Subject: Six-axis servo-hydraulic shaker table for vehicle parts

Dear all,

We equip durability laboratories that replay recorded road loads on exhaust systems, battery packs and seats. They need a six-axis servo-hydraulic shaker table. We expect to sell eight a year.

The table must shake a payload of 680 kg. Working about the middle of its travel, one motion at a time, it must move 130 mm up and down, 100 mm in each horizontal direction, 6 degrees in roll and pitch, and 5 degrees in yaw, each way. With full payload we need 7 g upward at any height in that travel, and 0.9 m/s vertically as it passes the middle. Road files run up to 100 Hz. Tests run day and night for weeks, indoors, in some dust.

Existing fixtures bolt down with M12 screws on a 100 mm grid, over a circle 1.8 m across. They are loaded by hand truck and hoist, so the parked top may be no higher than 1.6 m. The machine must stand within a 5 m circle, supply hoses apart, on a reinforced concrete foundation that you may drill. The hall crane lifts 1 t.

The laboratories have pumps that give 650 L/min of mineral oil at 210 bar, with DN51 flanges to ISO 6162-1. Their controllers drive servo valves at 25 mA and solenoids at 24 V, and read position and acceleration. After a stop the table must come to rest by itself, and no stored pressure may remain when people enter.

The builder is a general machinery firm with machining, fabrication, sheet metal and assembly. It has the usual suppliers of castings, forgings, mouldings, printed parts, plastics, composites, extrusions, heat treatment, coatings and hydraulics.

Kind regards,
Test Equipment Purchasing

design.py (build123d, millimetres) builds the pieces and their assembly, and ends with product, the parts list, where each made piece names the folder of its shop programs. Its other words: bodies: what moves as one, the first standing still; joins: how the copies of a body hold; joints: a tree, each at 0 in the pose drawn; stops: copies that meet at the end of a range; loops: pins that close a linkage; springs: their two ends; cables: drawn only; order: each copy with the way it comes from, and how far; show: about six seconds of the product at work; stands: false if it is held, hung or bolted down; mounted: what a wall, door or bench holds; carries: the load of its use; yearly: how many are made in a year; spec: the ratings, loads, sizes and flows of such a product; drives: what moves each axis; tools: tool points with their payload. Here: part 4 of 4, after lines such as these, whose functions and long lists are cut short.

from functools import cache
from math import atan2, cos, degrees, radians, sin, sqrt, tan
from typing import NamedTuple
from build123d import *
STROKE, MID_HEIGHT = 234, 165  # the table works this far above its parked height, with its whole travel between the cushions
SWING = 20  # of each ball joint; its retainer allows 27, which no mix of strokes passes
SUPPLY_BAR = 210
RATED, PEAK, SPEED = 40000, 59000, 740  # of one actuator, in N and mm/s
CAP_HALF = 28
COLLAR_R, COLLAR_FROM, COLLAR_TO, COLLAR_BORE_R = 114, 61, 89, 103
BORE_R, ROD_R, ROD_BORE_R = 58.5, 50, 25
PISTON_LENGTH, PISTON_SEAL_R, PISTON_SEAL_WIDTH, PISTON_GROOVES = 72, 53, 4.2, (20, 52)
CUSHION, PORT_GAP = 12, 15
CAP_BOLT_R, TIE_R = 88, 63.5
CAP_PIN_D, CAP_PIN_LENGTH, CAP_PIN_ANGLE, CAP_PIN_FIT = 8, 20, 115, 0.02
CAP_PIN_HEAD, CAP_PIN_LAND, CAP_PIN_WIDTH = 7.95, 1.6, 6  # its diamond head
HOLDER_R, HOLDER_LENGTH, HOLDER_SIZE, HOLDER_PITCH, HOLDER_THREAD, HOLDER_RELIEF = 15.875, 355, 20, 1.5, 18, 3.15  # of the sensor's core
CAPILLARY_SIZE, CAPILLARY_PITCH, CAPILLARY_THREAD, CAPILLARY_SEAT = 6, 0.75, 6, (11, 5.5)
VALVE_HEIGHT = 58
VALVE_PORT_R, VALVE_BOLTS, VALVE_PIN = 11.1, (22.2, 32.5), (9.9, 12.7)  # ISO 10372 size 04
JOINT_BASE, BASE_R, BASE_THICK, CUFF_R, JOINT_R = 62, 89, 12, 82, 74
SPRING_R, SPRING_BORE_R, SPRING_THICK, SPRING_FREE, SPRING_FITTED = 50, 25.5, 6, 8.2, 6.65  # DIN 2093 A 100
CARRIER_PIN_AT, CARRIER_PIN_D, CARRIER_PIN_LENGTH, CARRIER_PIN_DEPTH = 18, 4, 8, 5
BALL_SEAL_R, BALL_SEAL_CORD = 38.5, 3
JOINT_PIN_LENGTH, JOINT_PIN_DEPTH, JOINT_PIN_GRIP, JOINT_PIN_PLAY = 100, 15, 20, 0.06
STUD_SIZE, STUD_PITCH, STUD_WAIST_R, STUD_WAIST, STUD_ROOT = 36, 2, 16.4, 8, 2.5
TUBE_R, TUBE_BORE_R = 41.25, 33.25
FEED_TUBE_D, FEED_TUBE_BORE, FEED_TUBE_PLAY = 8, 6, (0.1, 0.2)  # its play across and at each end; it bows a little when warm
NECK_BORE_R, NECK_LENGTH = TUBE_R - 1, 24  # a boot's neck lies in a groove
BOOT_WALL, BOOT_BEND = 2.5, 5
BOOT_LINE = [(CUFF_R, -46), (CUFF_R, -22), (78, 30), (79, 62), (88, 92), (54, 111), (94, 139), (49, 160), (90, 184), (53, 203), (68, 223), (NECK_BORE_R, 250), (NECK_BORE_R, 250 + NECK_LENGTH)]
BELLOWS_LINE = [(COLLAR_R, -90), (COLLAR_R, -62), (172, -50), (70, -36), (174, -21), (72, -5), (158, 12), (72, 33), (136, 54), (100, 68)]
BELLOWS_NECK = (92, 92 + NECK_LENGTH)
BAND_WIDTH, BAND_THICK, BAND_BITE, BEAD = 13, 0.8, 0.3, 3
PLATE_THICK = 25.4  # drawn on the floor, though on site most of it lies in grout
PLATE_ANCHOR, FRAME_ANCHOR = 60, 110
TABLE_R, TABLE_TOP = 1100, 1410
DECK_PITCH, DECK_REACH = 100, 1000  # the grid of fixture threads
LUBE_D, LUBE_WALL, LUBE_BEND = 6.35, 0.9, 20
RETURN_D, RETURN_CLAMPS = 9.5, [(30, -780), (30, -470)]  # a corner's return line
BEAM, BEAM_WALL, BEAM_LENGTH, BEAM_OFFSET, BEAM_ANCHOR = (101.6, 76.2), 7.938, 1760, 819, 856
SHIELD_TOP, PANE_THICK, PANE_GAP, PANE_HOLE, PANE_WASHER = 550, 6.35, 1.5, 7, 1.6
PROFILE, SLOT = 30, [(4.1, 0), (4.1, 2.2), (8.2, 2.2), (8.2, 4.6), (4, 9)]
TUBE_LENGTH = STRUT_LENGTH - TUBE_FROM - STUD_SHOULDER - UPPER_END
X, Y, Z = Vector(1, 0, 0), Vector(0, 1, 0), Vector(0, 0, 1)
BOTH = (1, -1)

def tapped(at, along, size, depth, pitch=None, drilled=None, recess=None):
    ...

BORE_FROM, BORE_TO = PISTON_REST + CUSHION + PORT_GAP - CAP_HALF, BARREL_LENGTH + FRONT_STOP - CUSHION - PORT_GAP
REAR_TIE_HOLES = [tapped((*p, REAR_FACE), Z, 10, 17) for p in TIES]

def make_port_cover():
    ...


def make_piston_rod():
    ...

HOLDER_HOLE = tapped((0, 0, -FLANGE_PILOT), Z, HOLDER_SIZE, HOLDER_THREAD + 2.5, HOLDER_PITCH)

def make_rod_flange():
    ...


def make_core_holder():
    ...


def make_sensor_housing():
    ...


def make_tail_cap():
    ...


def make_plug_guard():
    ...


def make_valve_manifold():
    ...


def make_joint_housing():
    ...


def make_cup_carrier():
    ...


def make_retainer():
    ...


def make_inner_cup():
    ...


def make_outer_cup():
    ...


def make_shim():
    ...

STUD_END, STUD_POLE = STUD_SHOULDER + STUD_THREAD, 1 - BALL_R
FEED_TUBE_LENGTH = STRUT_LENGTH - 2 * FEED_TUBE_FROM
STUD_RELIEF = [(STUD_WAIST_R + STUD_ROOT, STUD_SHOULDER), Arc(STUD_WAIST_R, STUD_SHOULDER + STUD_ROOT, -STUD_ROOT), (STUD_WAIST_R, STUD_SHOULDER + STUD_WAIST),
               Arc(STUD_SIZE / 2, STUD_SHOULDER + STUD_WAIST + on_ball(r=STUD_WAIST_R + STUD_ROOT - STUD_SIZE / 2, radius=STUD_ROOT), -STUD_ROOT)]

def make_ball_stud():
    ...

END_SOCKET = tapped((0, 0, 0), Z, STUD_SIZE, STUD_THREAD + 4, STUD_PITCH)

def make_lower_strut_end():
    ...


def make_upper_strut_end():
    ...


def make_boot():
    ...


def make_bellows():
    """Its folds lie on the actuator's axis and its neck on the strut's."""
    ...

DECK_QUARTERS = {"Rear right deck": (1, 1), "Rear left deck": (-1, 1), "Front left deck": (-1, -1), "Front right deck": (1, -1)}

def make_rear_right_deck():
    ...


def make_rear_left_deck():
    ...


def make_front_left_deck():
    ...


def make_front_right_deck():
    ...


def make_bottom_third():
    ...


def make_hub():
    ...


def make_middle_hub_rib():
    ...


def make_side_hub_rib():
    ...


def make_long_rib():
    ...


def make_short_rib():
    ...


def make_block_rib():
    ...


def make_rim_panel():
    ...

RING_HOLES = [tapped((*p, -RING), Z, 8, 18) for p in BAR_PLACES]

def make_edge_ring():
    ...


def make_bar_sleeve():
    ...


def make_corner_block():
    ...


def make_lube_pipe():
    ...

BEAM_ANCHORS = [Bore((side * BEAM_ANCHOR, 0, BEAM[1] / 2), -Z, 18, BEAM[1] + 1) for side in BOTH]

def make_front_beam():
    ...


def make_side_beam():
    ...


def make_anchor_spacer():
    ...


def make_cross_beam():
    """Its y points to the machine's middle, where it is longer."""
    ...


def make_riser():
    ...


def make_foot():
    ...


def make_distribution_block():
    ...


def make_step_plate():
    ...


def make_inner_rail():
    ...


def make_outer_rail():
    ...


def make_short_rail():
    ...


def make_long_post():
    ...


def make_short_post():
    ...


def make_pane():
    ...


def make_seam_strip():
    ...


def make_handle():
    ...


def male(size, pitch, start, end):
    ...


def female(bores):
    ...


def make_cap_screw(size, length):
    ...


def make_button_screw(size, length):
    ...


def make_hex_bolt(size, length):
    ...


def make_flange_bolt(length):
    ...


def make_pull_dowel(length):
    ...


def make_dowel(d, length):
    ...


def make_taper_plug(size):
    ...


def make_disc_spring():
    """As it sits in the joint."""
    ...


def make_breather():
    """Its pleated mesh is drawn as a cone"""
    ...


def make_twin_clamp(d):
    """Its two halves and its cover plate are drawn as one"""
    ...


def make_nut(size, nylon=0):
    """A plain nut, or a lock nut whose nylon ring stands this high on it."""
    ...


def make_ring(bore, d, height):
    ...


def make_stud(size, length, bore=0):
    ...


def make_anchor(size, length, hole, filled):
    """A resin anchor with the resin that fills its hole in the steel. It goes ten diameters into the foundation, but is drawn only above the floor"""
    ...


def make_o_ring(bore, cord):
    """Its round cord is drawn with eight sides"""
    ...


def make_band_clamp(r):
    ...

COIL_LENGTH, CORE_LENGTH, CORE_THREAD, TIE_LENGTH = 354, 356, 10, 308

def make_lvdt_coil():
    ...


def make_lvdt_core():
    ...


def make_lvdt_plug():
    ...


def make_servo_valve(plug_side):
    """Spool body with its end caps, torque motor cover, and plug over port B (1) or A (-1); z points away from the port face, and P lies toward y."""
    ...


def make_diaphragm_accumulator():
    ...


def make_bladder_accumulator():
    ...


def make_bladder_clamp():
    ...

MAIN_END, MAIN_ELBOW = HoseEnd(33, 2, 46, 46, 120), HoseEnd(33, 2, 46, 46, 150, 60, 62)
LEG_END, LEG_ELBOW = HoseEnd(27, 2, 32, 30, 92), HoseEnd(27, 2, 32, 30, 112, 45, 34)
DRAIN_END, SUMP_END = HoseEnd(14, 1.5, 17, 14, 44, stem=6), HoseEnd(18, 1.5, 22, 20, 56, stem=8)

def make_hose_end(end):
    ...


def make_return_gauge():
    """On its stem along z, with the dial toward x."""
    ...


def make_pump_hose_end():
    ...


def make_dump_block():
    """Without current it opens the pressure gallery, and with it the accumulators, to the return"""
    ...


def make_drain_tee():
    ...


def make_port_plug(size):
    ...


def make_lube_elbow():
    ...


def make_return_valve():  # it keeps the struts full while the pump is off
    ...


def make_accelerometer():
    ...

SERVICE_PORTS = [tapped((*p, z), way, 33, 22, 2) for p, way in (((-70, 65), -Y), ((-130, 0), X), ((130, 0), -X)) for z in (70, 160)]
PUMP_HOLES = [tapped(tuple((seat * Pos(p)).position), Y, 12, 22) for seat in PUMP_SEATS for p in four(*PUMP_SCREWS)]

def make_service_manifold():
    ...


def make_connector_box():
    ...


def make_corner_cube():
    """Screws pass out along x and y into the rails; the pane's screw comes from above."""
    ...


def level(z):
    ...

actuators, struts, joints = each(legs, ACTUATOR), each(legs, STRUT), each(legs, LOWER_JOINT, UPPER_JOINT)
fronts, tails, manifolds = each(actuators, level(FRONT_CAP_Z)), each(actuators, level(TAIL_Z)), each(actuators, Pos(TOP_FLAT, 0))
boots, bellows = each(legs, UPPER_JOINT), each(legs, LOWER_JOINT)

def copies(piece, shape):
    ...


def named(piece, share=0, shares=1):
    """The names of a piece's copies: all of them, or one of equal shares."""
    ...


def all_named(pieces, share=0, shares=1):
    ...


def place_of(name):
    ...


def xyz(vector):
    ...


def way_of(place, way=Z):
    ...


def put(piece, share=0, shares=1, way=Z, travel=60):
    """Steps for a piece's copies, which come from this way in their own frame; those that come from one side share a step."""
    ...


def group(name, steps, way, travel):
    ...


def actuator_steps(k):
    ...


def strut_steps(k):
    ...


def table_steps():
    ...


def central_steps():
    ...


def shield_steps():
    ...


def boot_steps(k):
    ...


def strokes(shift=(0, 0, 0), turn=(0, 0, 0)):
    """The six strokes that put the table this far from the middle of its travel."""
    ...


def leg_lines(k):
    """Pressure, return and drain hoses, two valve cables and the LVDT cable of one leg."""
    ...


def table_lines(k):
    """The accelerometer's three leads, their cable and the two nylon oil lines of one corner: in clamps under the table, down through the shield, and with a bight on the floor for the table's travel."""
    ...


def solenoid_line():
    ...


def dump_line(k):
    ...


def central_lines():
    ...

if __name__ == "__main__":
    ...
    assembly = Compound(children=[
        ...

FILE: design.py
        *copies("Rear cap screw", make_cap_screw(16, 50)),  # Rear cap screw
        *copies("Front cap screw", make_cap_screw(16, 90)),  # Front cap screw
        *copies("Cap plug", make_taper_plug(8)),  # Cap plug
        *copies("Drain plug", make_taper_plug(10)),  # Drain plug
        *copies("Breather", make_breather()),  # Breather
        *copies("Port cover", make_port_cover()),  # Port cover
        *copies("Cover seal", make_o_ring(13, 2)),  # Cover seal
        *copies("Cover screw", make_cap_screw(8, 25)),  # Cover screw
        *copies("Piston rod", make_piston_rod()),  # Piston rod
        *copies("Piston seal", make_ring(2 * PISTON_SEAL_R - 1, 2 * BORE_R + 0.6, PISTON_SEAL_WIDTH - 0.2)),  # Piston seal
        *copies("Rod flange", make_rod_flange()),  # Rod flange
        *copies("Flange screw", make_cap_screw(10, 30)),  # Flange screw
        *copies("Core holder", make_core_holder()),  # Core holder
        *copies("LVDT core", make_lvdt_core()),  # LVDT core
        *copies("Sensor housing", make_sensor_housing()),  # Sensor housing
        *copies("Tie rod", make_stud(10, TIE_LENGTH)),  # Tie rod
        *copies("Tail cap", make_tail_cap()),  # Tail cap
        *copies("Tie nut", make_nut(10, 3)),  # Tie nut
        *copies("LVDT coil", make_lvdt_coil()),  # LVDT coil
        *copies("LVDT plug", make_lvdt_plug()),  # LVDT plug
        *copies("Plug guard", make_plug_guard()),  # Plug guard
        *copies("Guard screw", make_button_screw(5, 10)),  # Guard screw
        *copies("Valve manifold", make_valve_manifold()),  # Valve manifold
        *copies("Manifold seal", make_o_ring(17, 2)),  # Manifold seal
        *copies("Manifold screw", make_cap_screw(6, 110)),  # Manifold screw
        *copies("Link plug", make_taper_plug(16)),  # Link plug
        *copies("Servo valve", make_servo_valve(1)),  # Servo valve
        *copies("Opposite servo valve", make_servo_valve(-1)),  # Opposite servo valve
        *copies("Valve screw", make_cap_screw(8, 45)),  # Valve screw
        *copies("Valve accumulator", make_diaphragm_accumulator()),  # Valve accumulator
        *copies("Manifold plug", make_port_plug(27)),  # Manifold plug
        *copies("Leg elbow", make_hose_end(LEG_ELBOW)),  # Leg elbow
        *copies("Actuator drain", make_hose_end(DRAIN_END)),  # Actuator drain
        *copies("Joint housing", make_joint_housing()),  # Joint housing
        *copies("Joint seal", make_o_ring(13, 2)),  # Joint seal
        *copies("Return seal", make_o_ring(76, 2)),  # Return seal
        *copies("Joint plug", make_taper_plug(10)),  # Joint plug
        *copies("Joint dowel", make_pull_dowel(JOINT_PIN_LENGTH)),  # Joint dowel
        *copies("Ball seal", make_o_ring(2 * (BALL_SEAL_R - BALL_SEAL_CORD), BALL_SEAL_CORD)),  # Ball seal
        *copies("Shim", make_shim()),  # Shim
        *copies("Retainer seal", make_o_ring(102, 2)),  # Retainer seal
        *copies("Disc spring", make_disc_spring()),  # Disc spring
        *copies("Carrier pin", make_dowel(CARRIER_PIN_D, CARRIER_PIN_LENGTH)),  # Carrier pin
        *copies("Cup carrier", make_cup_carrier()),  # Cup carrier
        *copies("Inner cup", make_inner_cup()),  # Inner cup
        *copies("Outer cup", make_outer_cup()),  # Outer cup
        *copies("Retainer", make_retainer()),  # Retainer
        *copies("Keeper screw", make_cap_screw(8, 45)),  # Keeper screw
        *copies("Lower joint screw", make_cap_screw(12, 100)),  # Lower joint screw
        *copies("Upper joint screw", make_cap_screw(12, 110)),  # Upper joint screw
        *copies("Ball stud", make_ball_stud()),  # Ball stud
        *copies("Lower strut end", make_lower_strut_end()),  # Lower strut end
        *copies("Upper strut end", make_upper_strut_end()),  # Upper strut end
        *copies("Strut tube", make_ring(2 * TUBE_BORE_R, 2 * TUBE_R, TUBE_LENGTH)),  # Strut tube
        *copies("Feed tube", make_ring(FEED_TUBE_BORE, FEED_TUBE_D, FEED_TUBE_LENGTH)),  # Feed tube
        *copies("Boot", make_boot()),  # Boot
        *copies("Bellows", make_bellows()),  # Bellows
        *copies("Boot clamp", make_band_clamp(CUFF_R + BOOT_WALL - BAND_BITE)),  # Boot clamp
        *copies("Bellows clamp", make_band_clamp(COLLAR_R + BOOT_WALL - BAND_BITE)),  # Bellows clamp
        *copies("Neck clamp", make_band_clamp(NECK_BORE_R + BOOT_WALL - BAND_BITE)),  # Neck clamp
        *copies("Rear right deck", make_rear_right_deck()),  # Rear right deck
        *copies("Rear left deck", make_rear_left_deck()),  # Rear left deck
        *copies("Front left deck", make_front_left_deck()),  # Front left deck
        *copies("Front right deck", make_front_right_deck()),  # Front right deck
        *copies("Deck insert", make_stud(16, 12, 12)),  # Deck insert
        *copies("Hub", make_hub()),  # Hub
        *copies("Middle hub rib", make_middle_hub_rib()),  # Middle hub rib
        *copies("Side hub rib", make_side_hub_rib()),  # Side hub rib
        *copies("Long rib", make_long_rib()),  # Long rib
        *copies("Short rib", make_short_rib()),  # Short rib
        *copies("Block rib", make_block_rib()),  # Block rib
        *copies("Corner block", make_corner_block()),  # Corner block
        *copies("Bottom third", make_bottom_third()),  # Bottom third
        *copies("Block bolt", make_hex_bolt(12, 35)),  # Block bolt
        *copies("Rim panel", make_rim_panel()),  # Rim panel
        *copies("Rim bolt", make_flange_bolt(30)),  # Rim bolt
        *copies("Edge ring", make_edge_ring()),  # Edge ring
        *copies("Bar sleeve", make_bar_sleeve()),  # Bar sleeve
        *copies("Bar rod", make_stud(8, 355)),  # Bar rod
        *copies("Bar nut", make_nut(8, 2.4)),  # Bar nut
        *copies("Lube elbow", make_lube_elbow()),  # Lube elbow
        *copies("Lube pipe", make_lube_pipe()),  # Lube pipe
        *copies("Lube union", make_ring(LUBE_D, 13, 30)),  # Lube union
        *copies("Twin clamp", make_twin_clamp(LUBE_D)),  # Twin clamp
        *copies("Return valve", make_return_valve()),  # Return valve
        *copies("Return clamp", make_twin_clamp(RETURN_D)),  # Return clamp
        *copies("Twin screw", make_cap_screw(6, 40)),  # Twin screw
        *copies("Accelerometer", make_accelerometer()),  # Accelerometer
        *copies("Sensor screw", make_cap_screw(4, 40)),  # Sensor screw
        *copies("Front beam", make_front_beam()),  # Front beam
        *copies("Side beam", make_side_beam()),  # Side beam
        *copies("Cross beam", make_cross_beam()),  # Cross beam
        *copies("Riser", make_riser()),  # Riser
        *copies("Anchor spacer", make_anchor_spacer()),  # Anchor spacer
        *copies("Frame anchor", make_anchor(16, FRAME_ANCHOR, BEAM_ANCHORS[0].d, BEAM_WALL)),  # Frame anchor
        *copies("Frame washer", make_ring(17, 30, 3)),  # Frame washer
        *copies("Frame nut", make_nut(16)),  # Frame nut
        *copies("Foot", make_foot()),  # Foot
        *copies("Foot screw", make_cap_screw(8, 20)),  # Foot screw
        *copies("Block screw", make_cap_screw(10, 25)),  # Block screw
        *copies("Distribution block", make_distribution_block()),  # Distribution block
        *copies("Bladder clamp", make_bladder_clamp()),  # Bladder clamp
        *copies("Clamp screw", make_cap_screw(8, 16)),  # Clamp screw
        *copies("Bladder accumulator", make_bladder_accumulator()),  # Bladder accumulator
        *copies("Main elbow", make_hose_end(MAIN_ELBOW)),  # Main elbow
        *copies("Main hose end", make_hose_end(MAIN_END)),  # Main hose end
        *copies("Main plug", make_port_plug(33)),  # Main plug
        *copies("Gauge plug", make_taper_plug(10)),  # Gauge plug
        *copies("Return gauge", make_return_gauge()),  # Return gauge
        *copies("Pump hose end", make_pump_hose_end()),  # Pump hose end
        *copies("Pump screw", make_cap_screw(12, 45)),  # Pump screw
        *copies("Dump block", make_dump_block()),  # Dump block
        *copies("Dump screw", make_cap_screw(8, 75)),  # Dump screw
        *copies("Leg hose end", make_hose_end(LEG_END)),  # Leg hose end
        *copies("Drain tee", make_drain_tee()),  # Drain tee
        *copies("Block drain", make_hose_end(SUMP_END)),  # Block drain
        *copies("Service manifold", make_service_manifold()),  # Service manifold
        *copies("Connector box", make_connector_box()),  # Connector box
        *copies("Unit screw", make_cap_screw(8, 20)),  # Unit screw
        *copies("Step plate", make_step_plate()),  # Step plate
        *copies("Step screw", make_button_screw(10, 20)),  # Step screw
        *copies("Post stud", make_stud(8, 25)),  # Post stud
        *copies("Long post", make_long_post()),  # Long post
        *copies("Short post", make_short_post()),  # Short post
        *copies("Inner rail", make_inner_rail()),  # Inner rail
        *copies("Outer rail", make_outer_rail()),  # Outer rail
        *copies("Short rail", make_short_rail()),  # Short rail
        *copies("Rail screw", make_button_screw(8, 35)),  # Rail screw
        *copies("Corner cube", make_corner_cube()),  # Corner cube
        *copies("Cube screw", make_button_screw(8, 20)),  # Cube screw
        *copies("Pane", make_pane()),  # Pane
        *copies("Pane washer", make_ring(6.4, 18, PANE_WASHER)),  # Pane washer
        *copies("Pane screw", make_button_screw(6, 16)),  # Pane screw
        *copies("Seam strip", make_seam_strip()),  # Seam strip
        *copies("Handle", make_handle()),  # Handle
        *copies("Handle washer", make_ring(6.4, 18, PANE_WASHER)),  # Handle washer
        *copies("Handle screw", make_button_screw(6, 16)),  # Handle screw
    ])


S235, S355, C45, CRMO = "mild steel S235", "structural steel S355", "steel C45", "alloy steel 42CrMo4"
AL6061, AL6063, AL5052, BRONZE = "aluminium 6061-T6", "aluminium 6063-T6", "aluminium 5052-H32", "phosphor bronze"
YELLOW, TAUPE, OLIVE, BLACK = "#eecb35 paint", "#857769 paint", "#33332a paint", "#17181a paint"
BLACKENED, ZINC, STAINLESS, RUBBER = "blackened steel", "zinc steel", "stainless steel", "black rubber"


def made(folder, material, finish, **more):
    return {"folder": folder, "material": material, "finish": finish, **more}


def bought(name, finish, **more):
    return {"bought": name, "finish": finish, **more}


# The screws that carry a leg's force or shut an oilway are of grade 12.9, preloaded to between 0.5 and 0.7 of their yield; the others are 8.8.
# Screws, plain nuts, ball studs, the sensor's core and its holder, and taper plugs get a threadlocker.
# 42CrMo4 is bought quenched and tempered. The ball studs' threads are rolled after all heat treatment. Seals and boots are of NBR, for mineral oil.
pieces = {
    "Floor plate": made("floor_plate", S355, "#45403c paint"),
    "Plate anchor": bought("resin anchor stud M20 with filling set", ZINC, material="steel", threads=male(20, 2.5, PLATE_THICK, PLATE_ANCHOR)),
    "Anchor washer": bought("heavy washer 21 x 50 x 8", BLACKENED, material="steel"),
    "Anchor nut": bought("ISO4032 M20", BLACKENED),
    "Right cheek": made("right_cheek", S355, TAUPE),
    "Left cheek": made("left_cheek", S355, TAUPE),
    "Pedestal washer": bought("hardened washer 25 x 39 x 4, ISO 7092", BLACKENED, material="steel"),
    "Pedestal bolt": bought("socket cap screw M24 x 130, grade 12.9", BLACKENED, material="steel", threads=male(24, 3, -70, -130)),
    "Cheek screw": bought("ISO4762 M12x60", BLACKENED),
    "Cheek dowel": bought("hardened pull dowel 12 m6 x 60, ISO 8735", "steel", material="steel"),
    "Barrel": made("barrel", CRMO, OLIVE),
    "Rear cap": made("rear_cap", C45, BLACKENED, threads=female(REAR_TIE_HOLES)),
    "Front cap": made("front_cap", C45, BLACKENED),
    "Cap dowel": bought(f"diamond locating pin {CAP_PIN_D} m6 x {CAP_PIN_LENGTH}, head {CAP_PIN_HEAD}", "steel", material="steel"),
    "Bush": made("bush", BRONZE, "bronze"),
    "Front bush": made("front_bush", BRONZE, "bronze"),
    "Capillary": bought("screened restrictor screw M6x0.75, bore 0.6, with bonded seal under its head", STAINLESS, material="stainless steel", threads=male(CAPILLARY_SIZE, CAPILLARY_PITCH, 0, -CAPILLARY_THREAD)),
    "Rod seal": bought("rod seal 100 x 110 x 6", RUBBER, material="rubber NBR"),
    "Wiper": bought("wiper seal 100 x 108 x 5", RUBBER, material="rubber NBR"),
    "Spigot seal": bought("ORING 134x3.5", RUBBER, material="rubber NBR"),
    "Pilot seal": bought("ORING 140x3.5", RUBBER, material="rubber NBR"),
    "Gallery seal": bought("ORING 17x2", RUBBER, material="rubber NBR"),
    "Rear cap screw": bought("ISO4762 M16x50", BLACKENED),
    "Front cap screw": bought("ISO4762 M16x90", BLACKENED),
    "Cap plug": bought("taper plug DIN 906 M8x1", BLACKENED, material="steel", threads=male(8, 1, 0, -8)),
    "Drain plug": bought("taper plug DIN 906 M10x1", BLACKENED, material="steel", threads=male(10, 1, 0, -8)),
    "Breather": bought("screw-in breather filter M33x2, pleated mesh 40 micron", STAINLESS, material="stainless steel", threads=male(33, 2, 0, -8)),
    "Port cover": made("port_cover", C45, BLACKENED),
    "Cover seal": bought("ORING 13x2", RUBBER, material="rubber NBR"),
    "Cover screw": bought("ISO4762 M8x25", BLACKENED),
    "Piston rod": made("piston_rod", CRMO, "chrome"),
    "Piston seal": bought("piston seal 117 x 106 x 4.2, PTFE-faced", RUBBER, material="rubber NBR"),
    "Rod flange": made("rod_flange", CRMO, BLACKENED, threads=female([HOLDER_HOLE])),
    "Flange screw": bought("ISO4762 M10x30", BLACKENED),
    "Core holder": made("core_holder", "aluminium 7075-T6", "aluminium", threads=male(HOLDER_SIZE, HOLDER_PITCH, -HOLDER_RELIEF, -HOLDER_THREAD)),
    "LVDT core": bought("LVDT core with guide rings, on extension rod M5", STAINLESS, material="stainless steel", threads=male(5, 0.8, 0, -CORE_THREAD)),
    "Sensor housing": made("sensor_housing", S355, OLIVE),
    "Tie rod": bought(f"ROD M10x{TIE_LENGTH}", ZINC),
    "Tail cap": made("tail_cap", C45, BLACKENED),
    "Tie nut": bought("ISO7040 M10", ZINC),
    "LVDT coil": bought("LVDT position sensor coil, 250 mm range, 10 kHz", STAINLESS, grams=450, threads=male(18, 1.5, 0, -15)),
    "LVDT plug": bought("keyed circular connector M20, 6 poles, socket with plug", "black plastic", grams=70, threads=male(20, 1.5, 0, -12)),
    "Plug guard": made("plug_guard", "steel DC01", YELLOW),
    "Guard screw": bought("ISO7380 M5x10", BLACKENED),
    "Valve manifold": made("valve_manifold", C45, BLACKENED),
    "Manifold seal": bought("ORING 17x2", RUBBER, material="rubber NBR"),
    "Manifold screw": bought("ISO4762 M6x110", BLACKENED),
    "Link plug": bought("taper plug DIN 906 M16x1.5", BLACKENED, material="steel", threads=male(16, 1.5, 0, -8)),
    "Servo valve": bought("two-stage servo valve ISO 10372-04, 63 L/min, 210 bar, 25 mA, with port seals, connector over port B", "aluminium", grams=1100),
    "Opposite servo valve": bought("two-stage servo valve ISO 10372-04, 63 L/min, 210 bar, 25 mA, with port seals, connector over port A", "aluminium", grams=1100),
    "Valve screw": bought("ISO4762 M8x45", BLACKENED),
    "Valve accumulator": bought("diaphragm accumulator 0.25 L, 330 bar", BLACK, grams=1700, threads=male(18, 1.5, 0, -12)),
    "Manifold plug": bought("port plug DIN 908 M27x2, with seal", ZINC, material="steel", threads=male(27, 2, 0, -15)),
    "Leg elbow": bought("hose end DN19, 45 degree swivel elbow, M27x2", ZINC, material="steel", threads=LEG_ELBOW.threads()),
    "Actuator drain": bought("hose end DN8, M14x1.5", ZINC, material="steel", threads=DRAIN_END.threads()),
    "Joint housing": made("joint_housing", CRMO, BLACKENED),
    "Joint seal": bought("ORING 13x2", RUBBER, material="rubber NBR"),
    "Return seal": bought("ORING 76x2", RUBBER, material="rubber NBR"),
    "Joint plug": bought("taper plug DIN 906 M10x1", BLACKENED, material="steel", threads=male(10, 1, 0, -8)),
    "Joint dowel": bought("hardened pull dowel 12 m6 x 100, ISO 8735", "steel", material="steel"),
    "Ball seal": bought("ORING 71x3", RUBBER, material="rubber NBR"),
    "Shim": made("shim", C45, "steel"),
    "Retainer seal": bought("ORING 102x2", RUBBER, material="rubber NBR"),
    "Disc spring": bought(f"disc spring DIN 2093 A, 100 x 51 x 6, free height {SPRING_FREE}", BLACKENED, material="spring steel"),
    "Carrier pin": bought("ISO2338 4x8", "steel"),
    "Cup carrier": made("cup_carrier", CRMO, "steel"),
    "Inner cup": made("inner_cup", BRONZE, "bronze"),  # both cups: bronze-backed bearing strip, faced with sintered bronze and PTFE, ISO 3547-4 B1
    "Outer cup": made("outer_cup", BRONZE, "bronze"),
    "Retainer": made("retainer", CRMO, BLACKENED),
    "Keeper screw": bought("ISO4762 M8x45", BLACKENED),
    "Lower joint screw": bought("ISO4762 M12x100", BLACKENED),
    "Upper joint screw": bought("ISO4762 M12x110", BLACKENED),
    "Ball stud": made("ball_stud", CRMO, "steel", threads=male(STUD_SIZE, STUD_PITCH, STUD_RELIEF[-1].z, STUD_END)),
    "Lower strut end": made("lower_strut_end", "aluminium 7075-T6", "black anodised aluminium", threads=female([END_SOCKET])),
    "Upper strut end": made("upper_strut_end", "aluminium 7075-T6", "black anodised aluminium", threads=female([END_SOCKET])),
    "Strut tube": bought("carbon fibre tube 82.5 x 66.5, roll-wrapped", "#2b2d30 plastic", material="carbon fibre", grams=1800),
    "Feed tube": bought("nylon tube 8 x 6", "white plastic", material="PA12"),
    "Boot": made("boot", "rubber NBR", RUBBER),
    "Bellows": made("bellows", "rubber NBR", RUBBER),
    "Boot clamp": bought("worm drive band clamp 170", STAINLESS, material="stainless steel", flexible=True),
    "Bellows clamp": bought("worm drive band clamp 235", STAINLESS, material="stainless steel", flexible=True),
    "Neck clamp": bought("worm drive band clamp 88", STAINLESS, material="stainless steel", flexible=True),
    "Rear right deck": made("rear_right_deck", AL6061, "aluminium"),
    "Rear left deck": made("rear_left_deck", AL6061, "aluminium"),
    "Front left deck": made("front_left_deck", AL6061, "aluminium"),
    "Front right deck": made("front_right_deck", AL6061, "aluminium"),
    "Deck insert": bought("key-locking thread insert M12 in M16x1.5", ZINC, material="steel", threads=male(16, 1.5, 0, -12)),
    "Hub": made("hub", AL5052, "aluminium"),
    "Middle hub rib": made("middle_hub_rib", AL6061, "aluminium"),
    "Side hub rib": made("side_hub_rib", AL6061, "aluminium"),
    "Long rib": made("long_rib", AL6061, "aluminium"),
    "Short rib": made("short_rib", AL6061, "aluminium"),
    "Block rib": made("block_rib", AL6061, "aluminium"),
    "Corner block": made("corner_block", "aluminium A356", YELLOW),  # in temper T6
    "Bottom third": made("bottom_third", AL6061, YELLOW),
    "Block bolt": bought("ISO4017 M12x35", ZINC),
    "Rim panel": made("rim_panel", AL5052, YELLOW),
    "Rim bolt": bought("serrated hexagon flange bolt M10 x 30, DIN 6921", YELLOW, material="steel", threads=male(10, 1.5, 0, -30)),
    "Edge ring": made("edge_ring", AL6061, YELLOW, threads=female(RING_HOLES)),
    "Bar sleeve": made("bar_sleeve", AL6061, "black anodised aluminium"),
    "Bar rod": bought("ROD M8x355", ZINC),
    "Bar nut": bought("ISO7040 M8", ZINC),
    "Lube elbow": bought("compression elbow for 1/4 inch tube, M10x1", STAINLESS, material="stainless steel", threads=male(10, 1, 0, -8)),
    "Lube pipe": made("lube_pipe", "stainless steel 304", STAINLESS),
    "Lube union": bought("compression union for 1/4 inch tube", STAINLESS, material="stainless steel"),
    "Twin clamp": bought("twin pipe clamp DIN 3015-3, 2 x 6.4, with cover plate", "black plastic", grams=35),
    "Return valve": bought("check valve 0.5 bar, taper thread M10x1, push-in end for 3/8 inch tube", ZINC, material="steel", threads=male(10, 1, 0, -8)),
    "Return clamp": bought("twin pipe clamp DIN 3015-3, 2 x 9.5, with cover plate", "black plastic", grams=35),
    "Twin screw": bought("ISO4762 M6x40", ZINC),
    "Accelerometer": bought("triaxial accelerometer 50 g, IEPE, with two through holes", "#6d2a3c paint", grams=80),
    "Sensor screw": bought("ISO4762 M4x40", STAINLESS),
    "Front beam": made("front_beam", S235, BLACK),
    "Side beam": made("side_beam", S235, BLACK),
    "Cross beam": made("cross_beam", S235, BLACK),
    "Riser": made("riser", S235, BLACK),
    "Anchor spacer": made("anchor_spacer", S235, BLACKENED),
    "Frame anchor": bought("resin anchor stud M16 with filling set", ZINC, material="steel", threads=male(16, 2, BEAM[1] - 10, FRAME_ANCHOR)),
    "Frame washer": bought("ISO7089 M16", ZINC),
    "Frame nut": bought("ISO4032 M16", ZINC),
    "Foot": made("foot", S235, BLACK),
    "Foot screw": bought("ISO4762 M8x20", BLACKENED),
    "Block screw": bought("ISO4762 M10x25", BLACKENED),
    "Distribution block": made("distribution_block", C45, BLACK),
    "Bladder clamp": bought("accumulator band clamp 229 with foot", ZINC, grams=1500),
    "Clamp screw": bought("ISO4762 M8x16", BLACKENED),
    "Bladder accumulator": bought("bladder accumulator 13 L, 330 bar", BLACK, grams=41000, threads=male(33, 2, 0, -18)),
    "Main elbow": bought("hose end DN32, 60 degree swivel elbow, on reducing stud M33x2", ZINC, material="steel", threads=MAIN_ELBOW.threads()),
    "Main hose end": bought("hose end DN32, on reducing stud M33x2", ZINC, material="steel", threads=MAIN_END.threads()),
    "Main plug": bought("port plug DIN 908 M33x2, with seal", ZINC, material="steel", threads=male(33, 2, 0, -15)),
    "Gauge plug": bought("taper plug DIN 906 M10x1", BLACKENED, material="steel", threads=male(10, 1, 0, -8)),
    "Return gauge": bought("pressure gauge 50, 0 to 25 bar, with overload protector, M10x1", STAINLESS, grams=260, threads=male(10, 1, 0, -8)),
    "Pump hose end": bought("hose end DN51 with flange ISO 6162-1 and seal, 210 bar", ZINC, material="steel"),
    "Pump screw": bought("ISO4762 M12x45", BLACKENED),
    "Dump block": bought("accumulator safety block 330 bar, 400 L/min: normally open solenoid dump valve 24 V 1 A, relief valve set to 235 bar, hand valve, pressure switch and gauge, with port seals", BLACK, grams=5500),
    "Dump screw": bought("ISO4762 M8x75", BLACKENED),
    "Leg hose end": bought("hose end DN19, M27x2", ZINC, material="steel", threads=LEG_END.threads()),
    "Drain tee": bought("swivel tee with two hose ends DN8, M14x1.5", ZINC, material="steel", threads=male(14, 1.5, 0, -10)),
    "Block drain": bought("hose end DN12, M18x1.5", ZINC, material="steel", threads=SUMP_END.threads()),
    "Service manifold": bought("hydraulic service manifold 210 bar with filter, relief valve, drain ejector, 3 bar reducing valve and off-low-high solenoid valves 24 V 1 A, vented when off", BLACK, grams=60000, threads=female(SERVICE_PORTS + PUMP_HOLES)),
    "Connector box": bought("signal junction box with 27 keyed sockets", "dark grey paint", grams=3500),
    "Unit screw": bought("ISO4762 M8x20", BLACKENED),
    "Step plate": made("step_plate", S355, BLACK),
    "Step screw": bought("ISO7380 M10x20", BLACKENED),
    "Post stud": bought("ROD M8x25", ZINC),
    "Long post": made("long_post", AL6063, "aluminium"),
    "Short post": made("short_post", AL6063, "aluminium"),
    "Inner rail": made("inner_rail", AL6063, "aluminium"),
    "Outer rail": made("outer_rail", AL6063, "aluminium"),
    "Short rail": made("short_rail", AL6063, "aluminium"),
    "Rail screw": bought("ISO7380 M8x35", ZINC),
    "Corner cube": bought("corner cube connector for 30 x 30 profile", "aluminium", material="aluminium", threads=female([tapped((0, 0, PROFILE / 2), -Z, 6, 7.5)])),

    "Cube screw": bought("ISO7380 M8x20", ZINC),
    "Pane": made("pane", "PC", "clear"),
    "Pane washer": bought("large washer 6.4 x 18 x 1.6, ISO 7093", ZINC, material="steel"),
    "Pane screw": bought("ISO7380 M6x16", ZINC),
    "Seam strip": made("seam_strip", AL6063, "aluminium"),
    "Handle": made("handle", "stainless steel 304", STAINLESS),
    "Handle washer": bought("large washer 6.4 x 18 x 1.6, ISO 7093", ZINC, material="steel"),
    "Handle screw": bought("ISO7380 M6x16", ZINC),
}

JOINT_PARTS = ["Joint housing", "Joint dowel", "Ball seal", "Shim", "Retainer seal", "Disc spring", "Carrier pin", "Cup carrier", "Inner cup", "Outer cup", "Retainer", "Keeper screw"]
ROD_PARTS = ["Piston rod", "Piston seal", "Rod flange", "Flange screw", "Core holder", "LVDT core", "Joint plug", "Lower joint screw"]
STRUT_PARTS = ["Strut tube", "Feed tube", "Lower strut end", "Upper strut end", "Ball stud", "Neck clamp", "Boot", "Bellows"]
TABLE_PARTS = [*DECK_QUARTERS, "Deck insert", "Hub", "Middle hub rib", "Side hub rib", "Long rib", "Short rib", "Block rib", "Corner block", "Bottom third", "Block bolt", "Rim panel", "Rim bolt", "Edge ring",
               "Bar sleeve", "Bar rod", "Bar nut", "Lube elbow", "Lube pipe", "Lube union", "Twin clamp", "Return valve", "Return clamp", "Twin screw", "Accelerometer", "Sensor screw",
               "Joint seal", "Return seal", "Upper joint screw", "Boot clamp"]
LEGS = range(1, 7)
DECKS, HUB_RIBS = all_named(DECK_QUARTERS), ["Middle hub rib", "Side hub rib"]


def deck_over(place):
    return DECKS[int(degrees(atan2(place.position.Y, place.position.X)) // 90)]


def bottom_under(place):
    return min(named("Bottom third"), key=lambda name: (Vector(way_of(place_of(name), X)) * TABLE_R - place.position).length)


def ball(n):
    return {"type": "ball", "at": xyz(joints[n].position), "axis": way_of(struts[n // 2])}


table_welds = [*([deck, other] for k, deck in enumerate(DECKS) for other in (DECKS[k - 1], "Hub-1", f"Corner block-{(2, 3, 1, 1)[k]}")),
               *([rib, other] for rib in all_named(HUB_RIBS) for other in ("Hub-1", *(deck_over(place_of(rib) * Pos(end * DECK_PITCH, 0)) for end in BOTH))),
               *([rib, other] for rib in all_named(HUB_RIBS, 1, 2) for other in all_named(HUB_RIBS, 0, 2)),
               *([rib, skin(place_of(rib))] for rib in all_named(["Long rib", "Short rib", "Block rib"]) for skin in (deck_over, bottom_under)),
               *([piece, "Hub-1"] for piece in all_named(["Long rib", "Block rib", "Bottom third"])),
               *([rib, f"Corner block-{k + 1}"] for k in range(3) for rib in named("Block rib", k, 3)),
               *([f"Bottom third-{k + 1}", f"Bottom third-{(k + 1) % 3 + 1}"] for k in range(3)),
               *([f"{piece}-{k + 1}", f"Corner block-{(k + end) % 3 + 1}"] for piece in ("Bottom third", "Rim panel", "Edge ring") for k in range(3) for end in (0, 1)),
               *([f"Rim panel-{k}", f"Bottom third-{k}"] for k in (1, 2, 3)),
               *([f"{piece}-{k + 1}", DECKS[k - end]] for piece in ("Rim panel", "Edge ring") for k in range(3) for end in (0, 1))]
beam_names = all_named(["Front beam", "Side beam"])
frame_welds = [pair for k in range(3) for pair in ([f"Cross beam-{k + 1}", beam_names[k]], [f"Cross beam-{k + 1}", beam_names[(k + 1) % 3]], [f"Riser-{k + 1}", f"Cross beam-{k + 1}"])]

product = {
    "name": "Six-axis servo-hydraulic shaker table",
    "yearly": 8,
    "pieces": pieces,
    "bodies": {  # a boot or bellows counts with its strut, though its wide cuff stays with the table or the front cap
        "frame": named("Floor plate"),
        **{f"rod {k + 1}": all_named(ROD_PARTS, k, 6) + all_named(JOINT_PARTS, 2 * k, 12) for k in range(6)},
        **{f"strut {k + 1}": all_named(STRUT_PARTS, k, 6) for k in range(6)},
        "table": all_named(TABLE_PARTS) + [name for k in range(6) for name in all_named(JOINT_PARTS, 2 * k + 1, 12)],
    },
    "joins": [
        *([*pair, "weld"] for pair in table_welds + frame_welds),  # MIG fillets, butt seams and slot welds
        *([anchor, held, "glue"] for piece, parts in (("Plate anchor", named("Floor plate")), ("Frame anchor", beam_names)) for k, held in enumerate(parts) for anchor in named(piece, k, 3)),  # injection resin
        *([f"{bush}-{k}", f"{cap}-{k}", "press"] for k in LEGS for bush, cap in (("Bush", "Rear cap"), ("Front bush", "Front cap"))),
        *([dowel, f"{seat}-{k}", "press"] for k in LEGS for dowel, seat in zip(named("Cap dowel", k - 1, 6), ("Rear cap", "Barrel", "Barrel"))),
        *([*pair, "press"] for pair in zip(named("Carrier pin"), named("Joint housing"))),
        *([*pair, "glue"] for cup, seat in (("Inner cup", "Cup carrier"), ("Outer cup", "Retainer")) for pair in zip(named(cup), named(seat))),  # steel-filled epoxy
        *([dowel, f"Corner block-{n // 4 + 1}" if n % 2 else f"Rod flange-{n // 2 + 1}", "glue"] for n in range(12) for dowel in named("Joint dowel", n, 12)),  # weak retaining compound
        *([f"{end}-{k}", f"Strut tube-{k}", "glue"] for k in LEGS for end in ("Lower strut end", "Upper strut end")),  # toughened epoxy
        *([f"Neck clamp-{2 * k - 1 + end}", f"{boot}-{k}", "clamp"] for k in LEGS for end, boot in enumerate(("Bellows", "Boot"))),  # the wide cuffs are clamped too, but lie on other bodies and have no join
        *([f"Bladder clamp-{k}", f"Bladder accumulator-{k}", "clamp"] for k in LEGS),
        *([f"Cheek dowel-{2 * k - end}", f"Rear cap-{k}", "glue"] for k in LEGS for end in (0, 1)),  # retaining compound
        *([f"Lube pipe-{k}", f"{fitting}-{k}", "crimp"] for k in (1, 2, 3) for fitting in ("Lube elbow", "Lube union")),  # a cutting ring under a nut
        *([f"Twin clamp-{3 * k - 2}", f"Lube pipe-{k}", "clamp"] for k in (1, 2, 3)),
        *([*named("Pane", k, 3), "glue"] for k in range(3)),  # clear cement
        *([f"Seam strip-{k}", f"Pane-{2 * k - 1}", "glue"] for k in (1, 2, 3)),  # silicone
    ],
    "joints": [
        *({"name": f"piston {k}", "type": "slide", "on": "frame", "moves": f"rod {k}", "at": xyz(actuators[k - 1].position), "axis": way_of(actuators[k - 1]), "range": [0, STROKE]} for k in LEGS),
        *({"name": f"lower ball {k}", "on": f"rod {k}", "moves": f"strut {k}", **ball(2 * k - 2), "range": [-SWING, SWING]} for k in LEGS),
        {"name": "upper ball 1", "on": "strut 1", "moves": "table", **ball(1), "range": [-SWING, SWING]},
    ],
    "loops": [{"between": [f"strut {k}", "table"], **ball(2 * k - 1)} for k in LEGS[1:]],
    "stops": [{"joint": f"piston {k}", "at": at, "between": [f"Piston rod-{k}", f"{cap}-{k}"]} for k in LEGS for cap, at in (("Rear cap", 0), ("Front cap", STROKE))],
    "springs": [spring for k in range(6) for spring in (
        {"copy": f"Bellows-{k + 1}", "from": ["frame", xyz((bellows[k] * level(BELLOWS_LINE[0][1])).position)], "to": [f"strut {k + 1}", xyz((struts[k] * level(BELLOWS_NECK[1])).position)]},
        {"copy": f"Boot-{k + 1}", "from": ["table", xyz((boots[k] * level(BOOT_LINE[0][1])).position)], "to": [f"strut {k + 1}", xyz((boots[k] * level(BOOT_LINE[-1][1])).position)]})],
    # 29 cm2 of piston give 59 kN stalled, and the rated 40 kN take 138 bar. At 740 mm/s (129 L/min) the valves take 73 bar and the oilways about 20,
    # which leaves 34 kN; 40 kN are there up to 650 mm/s. A shaken mass asks most force where it turns and least where it is fastest.
    # The two valves of a leg work in parallel; the opposite one meets A and B the other way round, so its coil is wired in reverse.
    "drives": [{"joint": f"piston {k}", "by": [f"Barrel-{k}", f"Piston rod-{k}"], "rated": RATED, "peak": PEAK, "speed": SPEED} for k in LEGS],
    "tools": [{"on": DECKS[0], "at": [0, 0, TABLE_TOP], "payload_kg": 680}],
    "carries": [{"on": DECKS, "newtons": 6670}],  # the payload at rest; shaken at 9 g, it and the table put about 40 kN on each leg
    # Supplies, all from the pump and the controller cabinet:
    #   oil, 210 bar, 590 L/min in a full-speed sine with the bearings' share, the peaks from the accumulators: pump hoses (5 m/s), service manifold,
    #     a pair of hoses to each distribution block (4 m/s), ring main between the blocks, leg hoses, valve manifolds
    #   drain, under suction from the service manifold: bearing oil from the end caps
    #   joint oil, 3 bar from the service manifold: corner blocks, feed tubes, lower joints, hollow struts, upper joints, check valves, and back to its drain
    #   12 servo valves, 25 mA each, from the valve drivers: grey cables, sockets 4 to 21
    #   6 LVDTs, 5 V at 10 kHz, 20 mA each, from their conditioners: black cables, sockets 4 to 21
    #   3 accelerometers, 24 V, 4 mA an axis, on the acceleration inputs: sockets 1 to 3
    #   service manifold solenoids, 24 V, 2 A: socket 22; 3 dump valves, 24 V, 1 A each, and their pressure switches: sockets 23 to 25
    # The stop button and the gate switches cut all solenoids and the valve drivers: the supply shuts, and each dump valve empties its accumulators
    # (4 L) into the return in under a second. The gates stay locked until all three pressure switches have dropped
    # and all six LVDTs, whose conditioners stay on, read within 2 mm of the rear stop.
    # No mains reaches the machine; the cabinet fuses each supply. The trunk cables from sockets 26 and 27 to the cabinet are left out with it
    # Hoses stand among the cables, and are fitted last
    "cables": [solenoid_line(), *map(dump_line, range(3)), *(c for k in range(6) for c in leg_lines(k)), *(c for k in range(3) for c in table_lines(k)), *central_lines()],
    "order": [
        *put("Floor plate"), *put("Plate anchor", travel=70), *put("Anchor washer"), *put("Anchor nut"),
        *central_steps(), *(step for k in range(6) for step in actuator_steps(k)), *shield_steps(),
        # The table hangs on a crane until all six struts are bolted to it, 5 mm higher than drawn, so that no seat or seal is brushed
        *strut_steps(0), *group("table", table_steps(), way_of(struts[0]), 30), *(step for k in range(1, 6) for step in strut_steps(k)), *(step for k in range(6) for step in boot_steps(k)),
    ],
    "show": [{"move": strokes(shift, turn), "seconds": seconds} for shift, turn, seconds in (
        ((0, 0, 0), (0, 0, 0), 0.8), ((0, 0, 145), (0, 0, 0), 0.5), ((0, 0, -145), (0, 0, 0), 0.7), ((125, 0, 0), (0, 0, 0), 0.5), ((-125, 0, 0), (0, 0, 0), 0.5), ((0, 110, 0), (0, 0, 0), 0.4), ((0, -110, 0), (0, 0, 0), 0.5),
        ((0, 0, 0), (7, 0, 0), 0.4), ((0, 0, 0), (-7, 0, 0), 0.5), ((0, 0, 0), (0, 7, 0), 0.4), ((0, 0, 0), (0, -7, 0), 0.5), ((0, 0, 0), (0, 0, 5.5), 0.4), ((0, 0, 0), (0, 0, -5.5), 0.5), ((0, 0, -MID_HEIGHT), (0, 0, 0), 0.7))],
    "stands": False,
    "mounted": named("Floor plate") + beam_names,
    "spec": {
        "grams": 4200000,
        "size": [None, None, TABLE_TOP],
        "loads": [*({"in": f"{piece}-1", "bar": SUPPLY_BAR} for piece in ("Barrel", "Valve manifold", "Distribution block")), {"joint": "piston 1", "newtons": RATED}],
        "flows": [{"of": "oil", "bar": SUPPLY_BAR, "bore": 8, "in": xyz((manifolds[0] * Pos(VALVE_HEIGHT + way * VALVE_PORT_R, 0, 0)).position), "out": xyz((actuators[0] * Pos(-TIE_R, 0, CAP_HALF + z)).position)}
                  for way, z in ((-1, BORE_FROM - PORT_GAP / 2), (1, BORE_TO + PORT_GAP / 2))],
    },
}
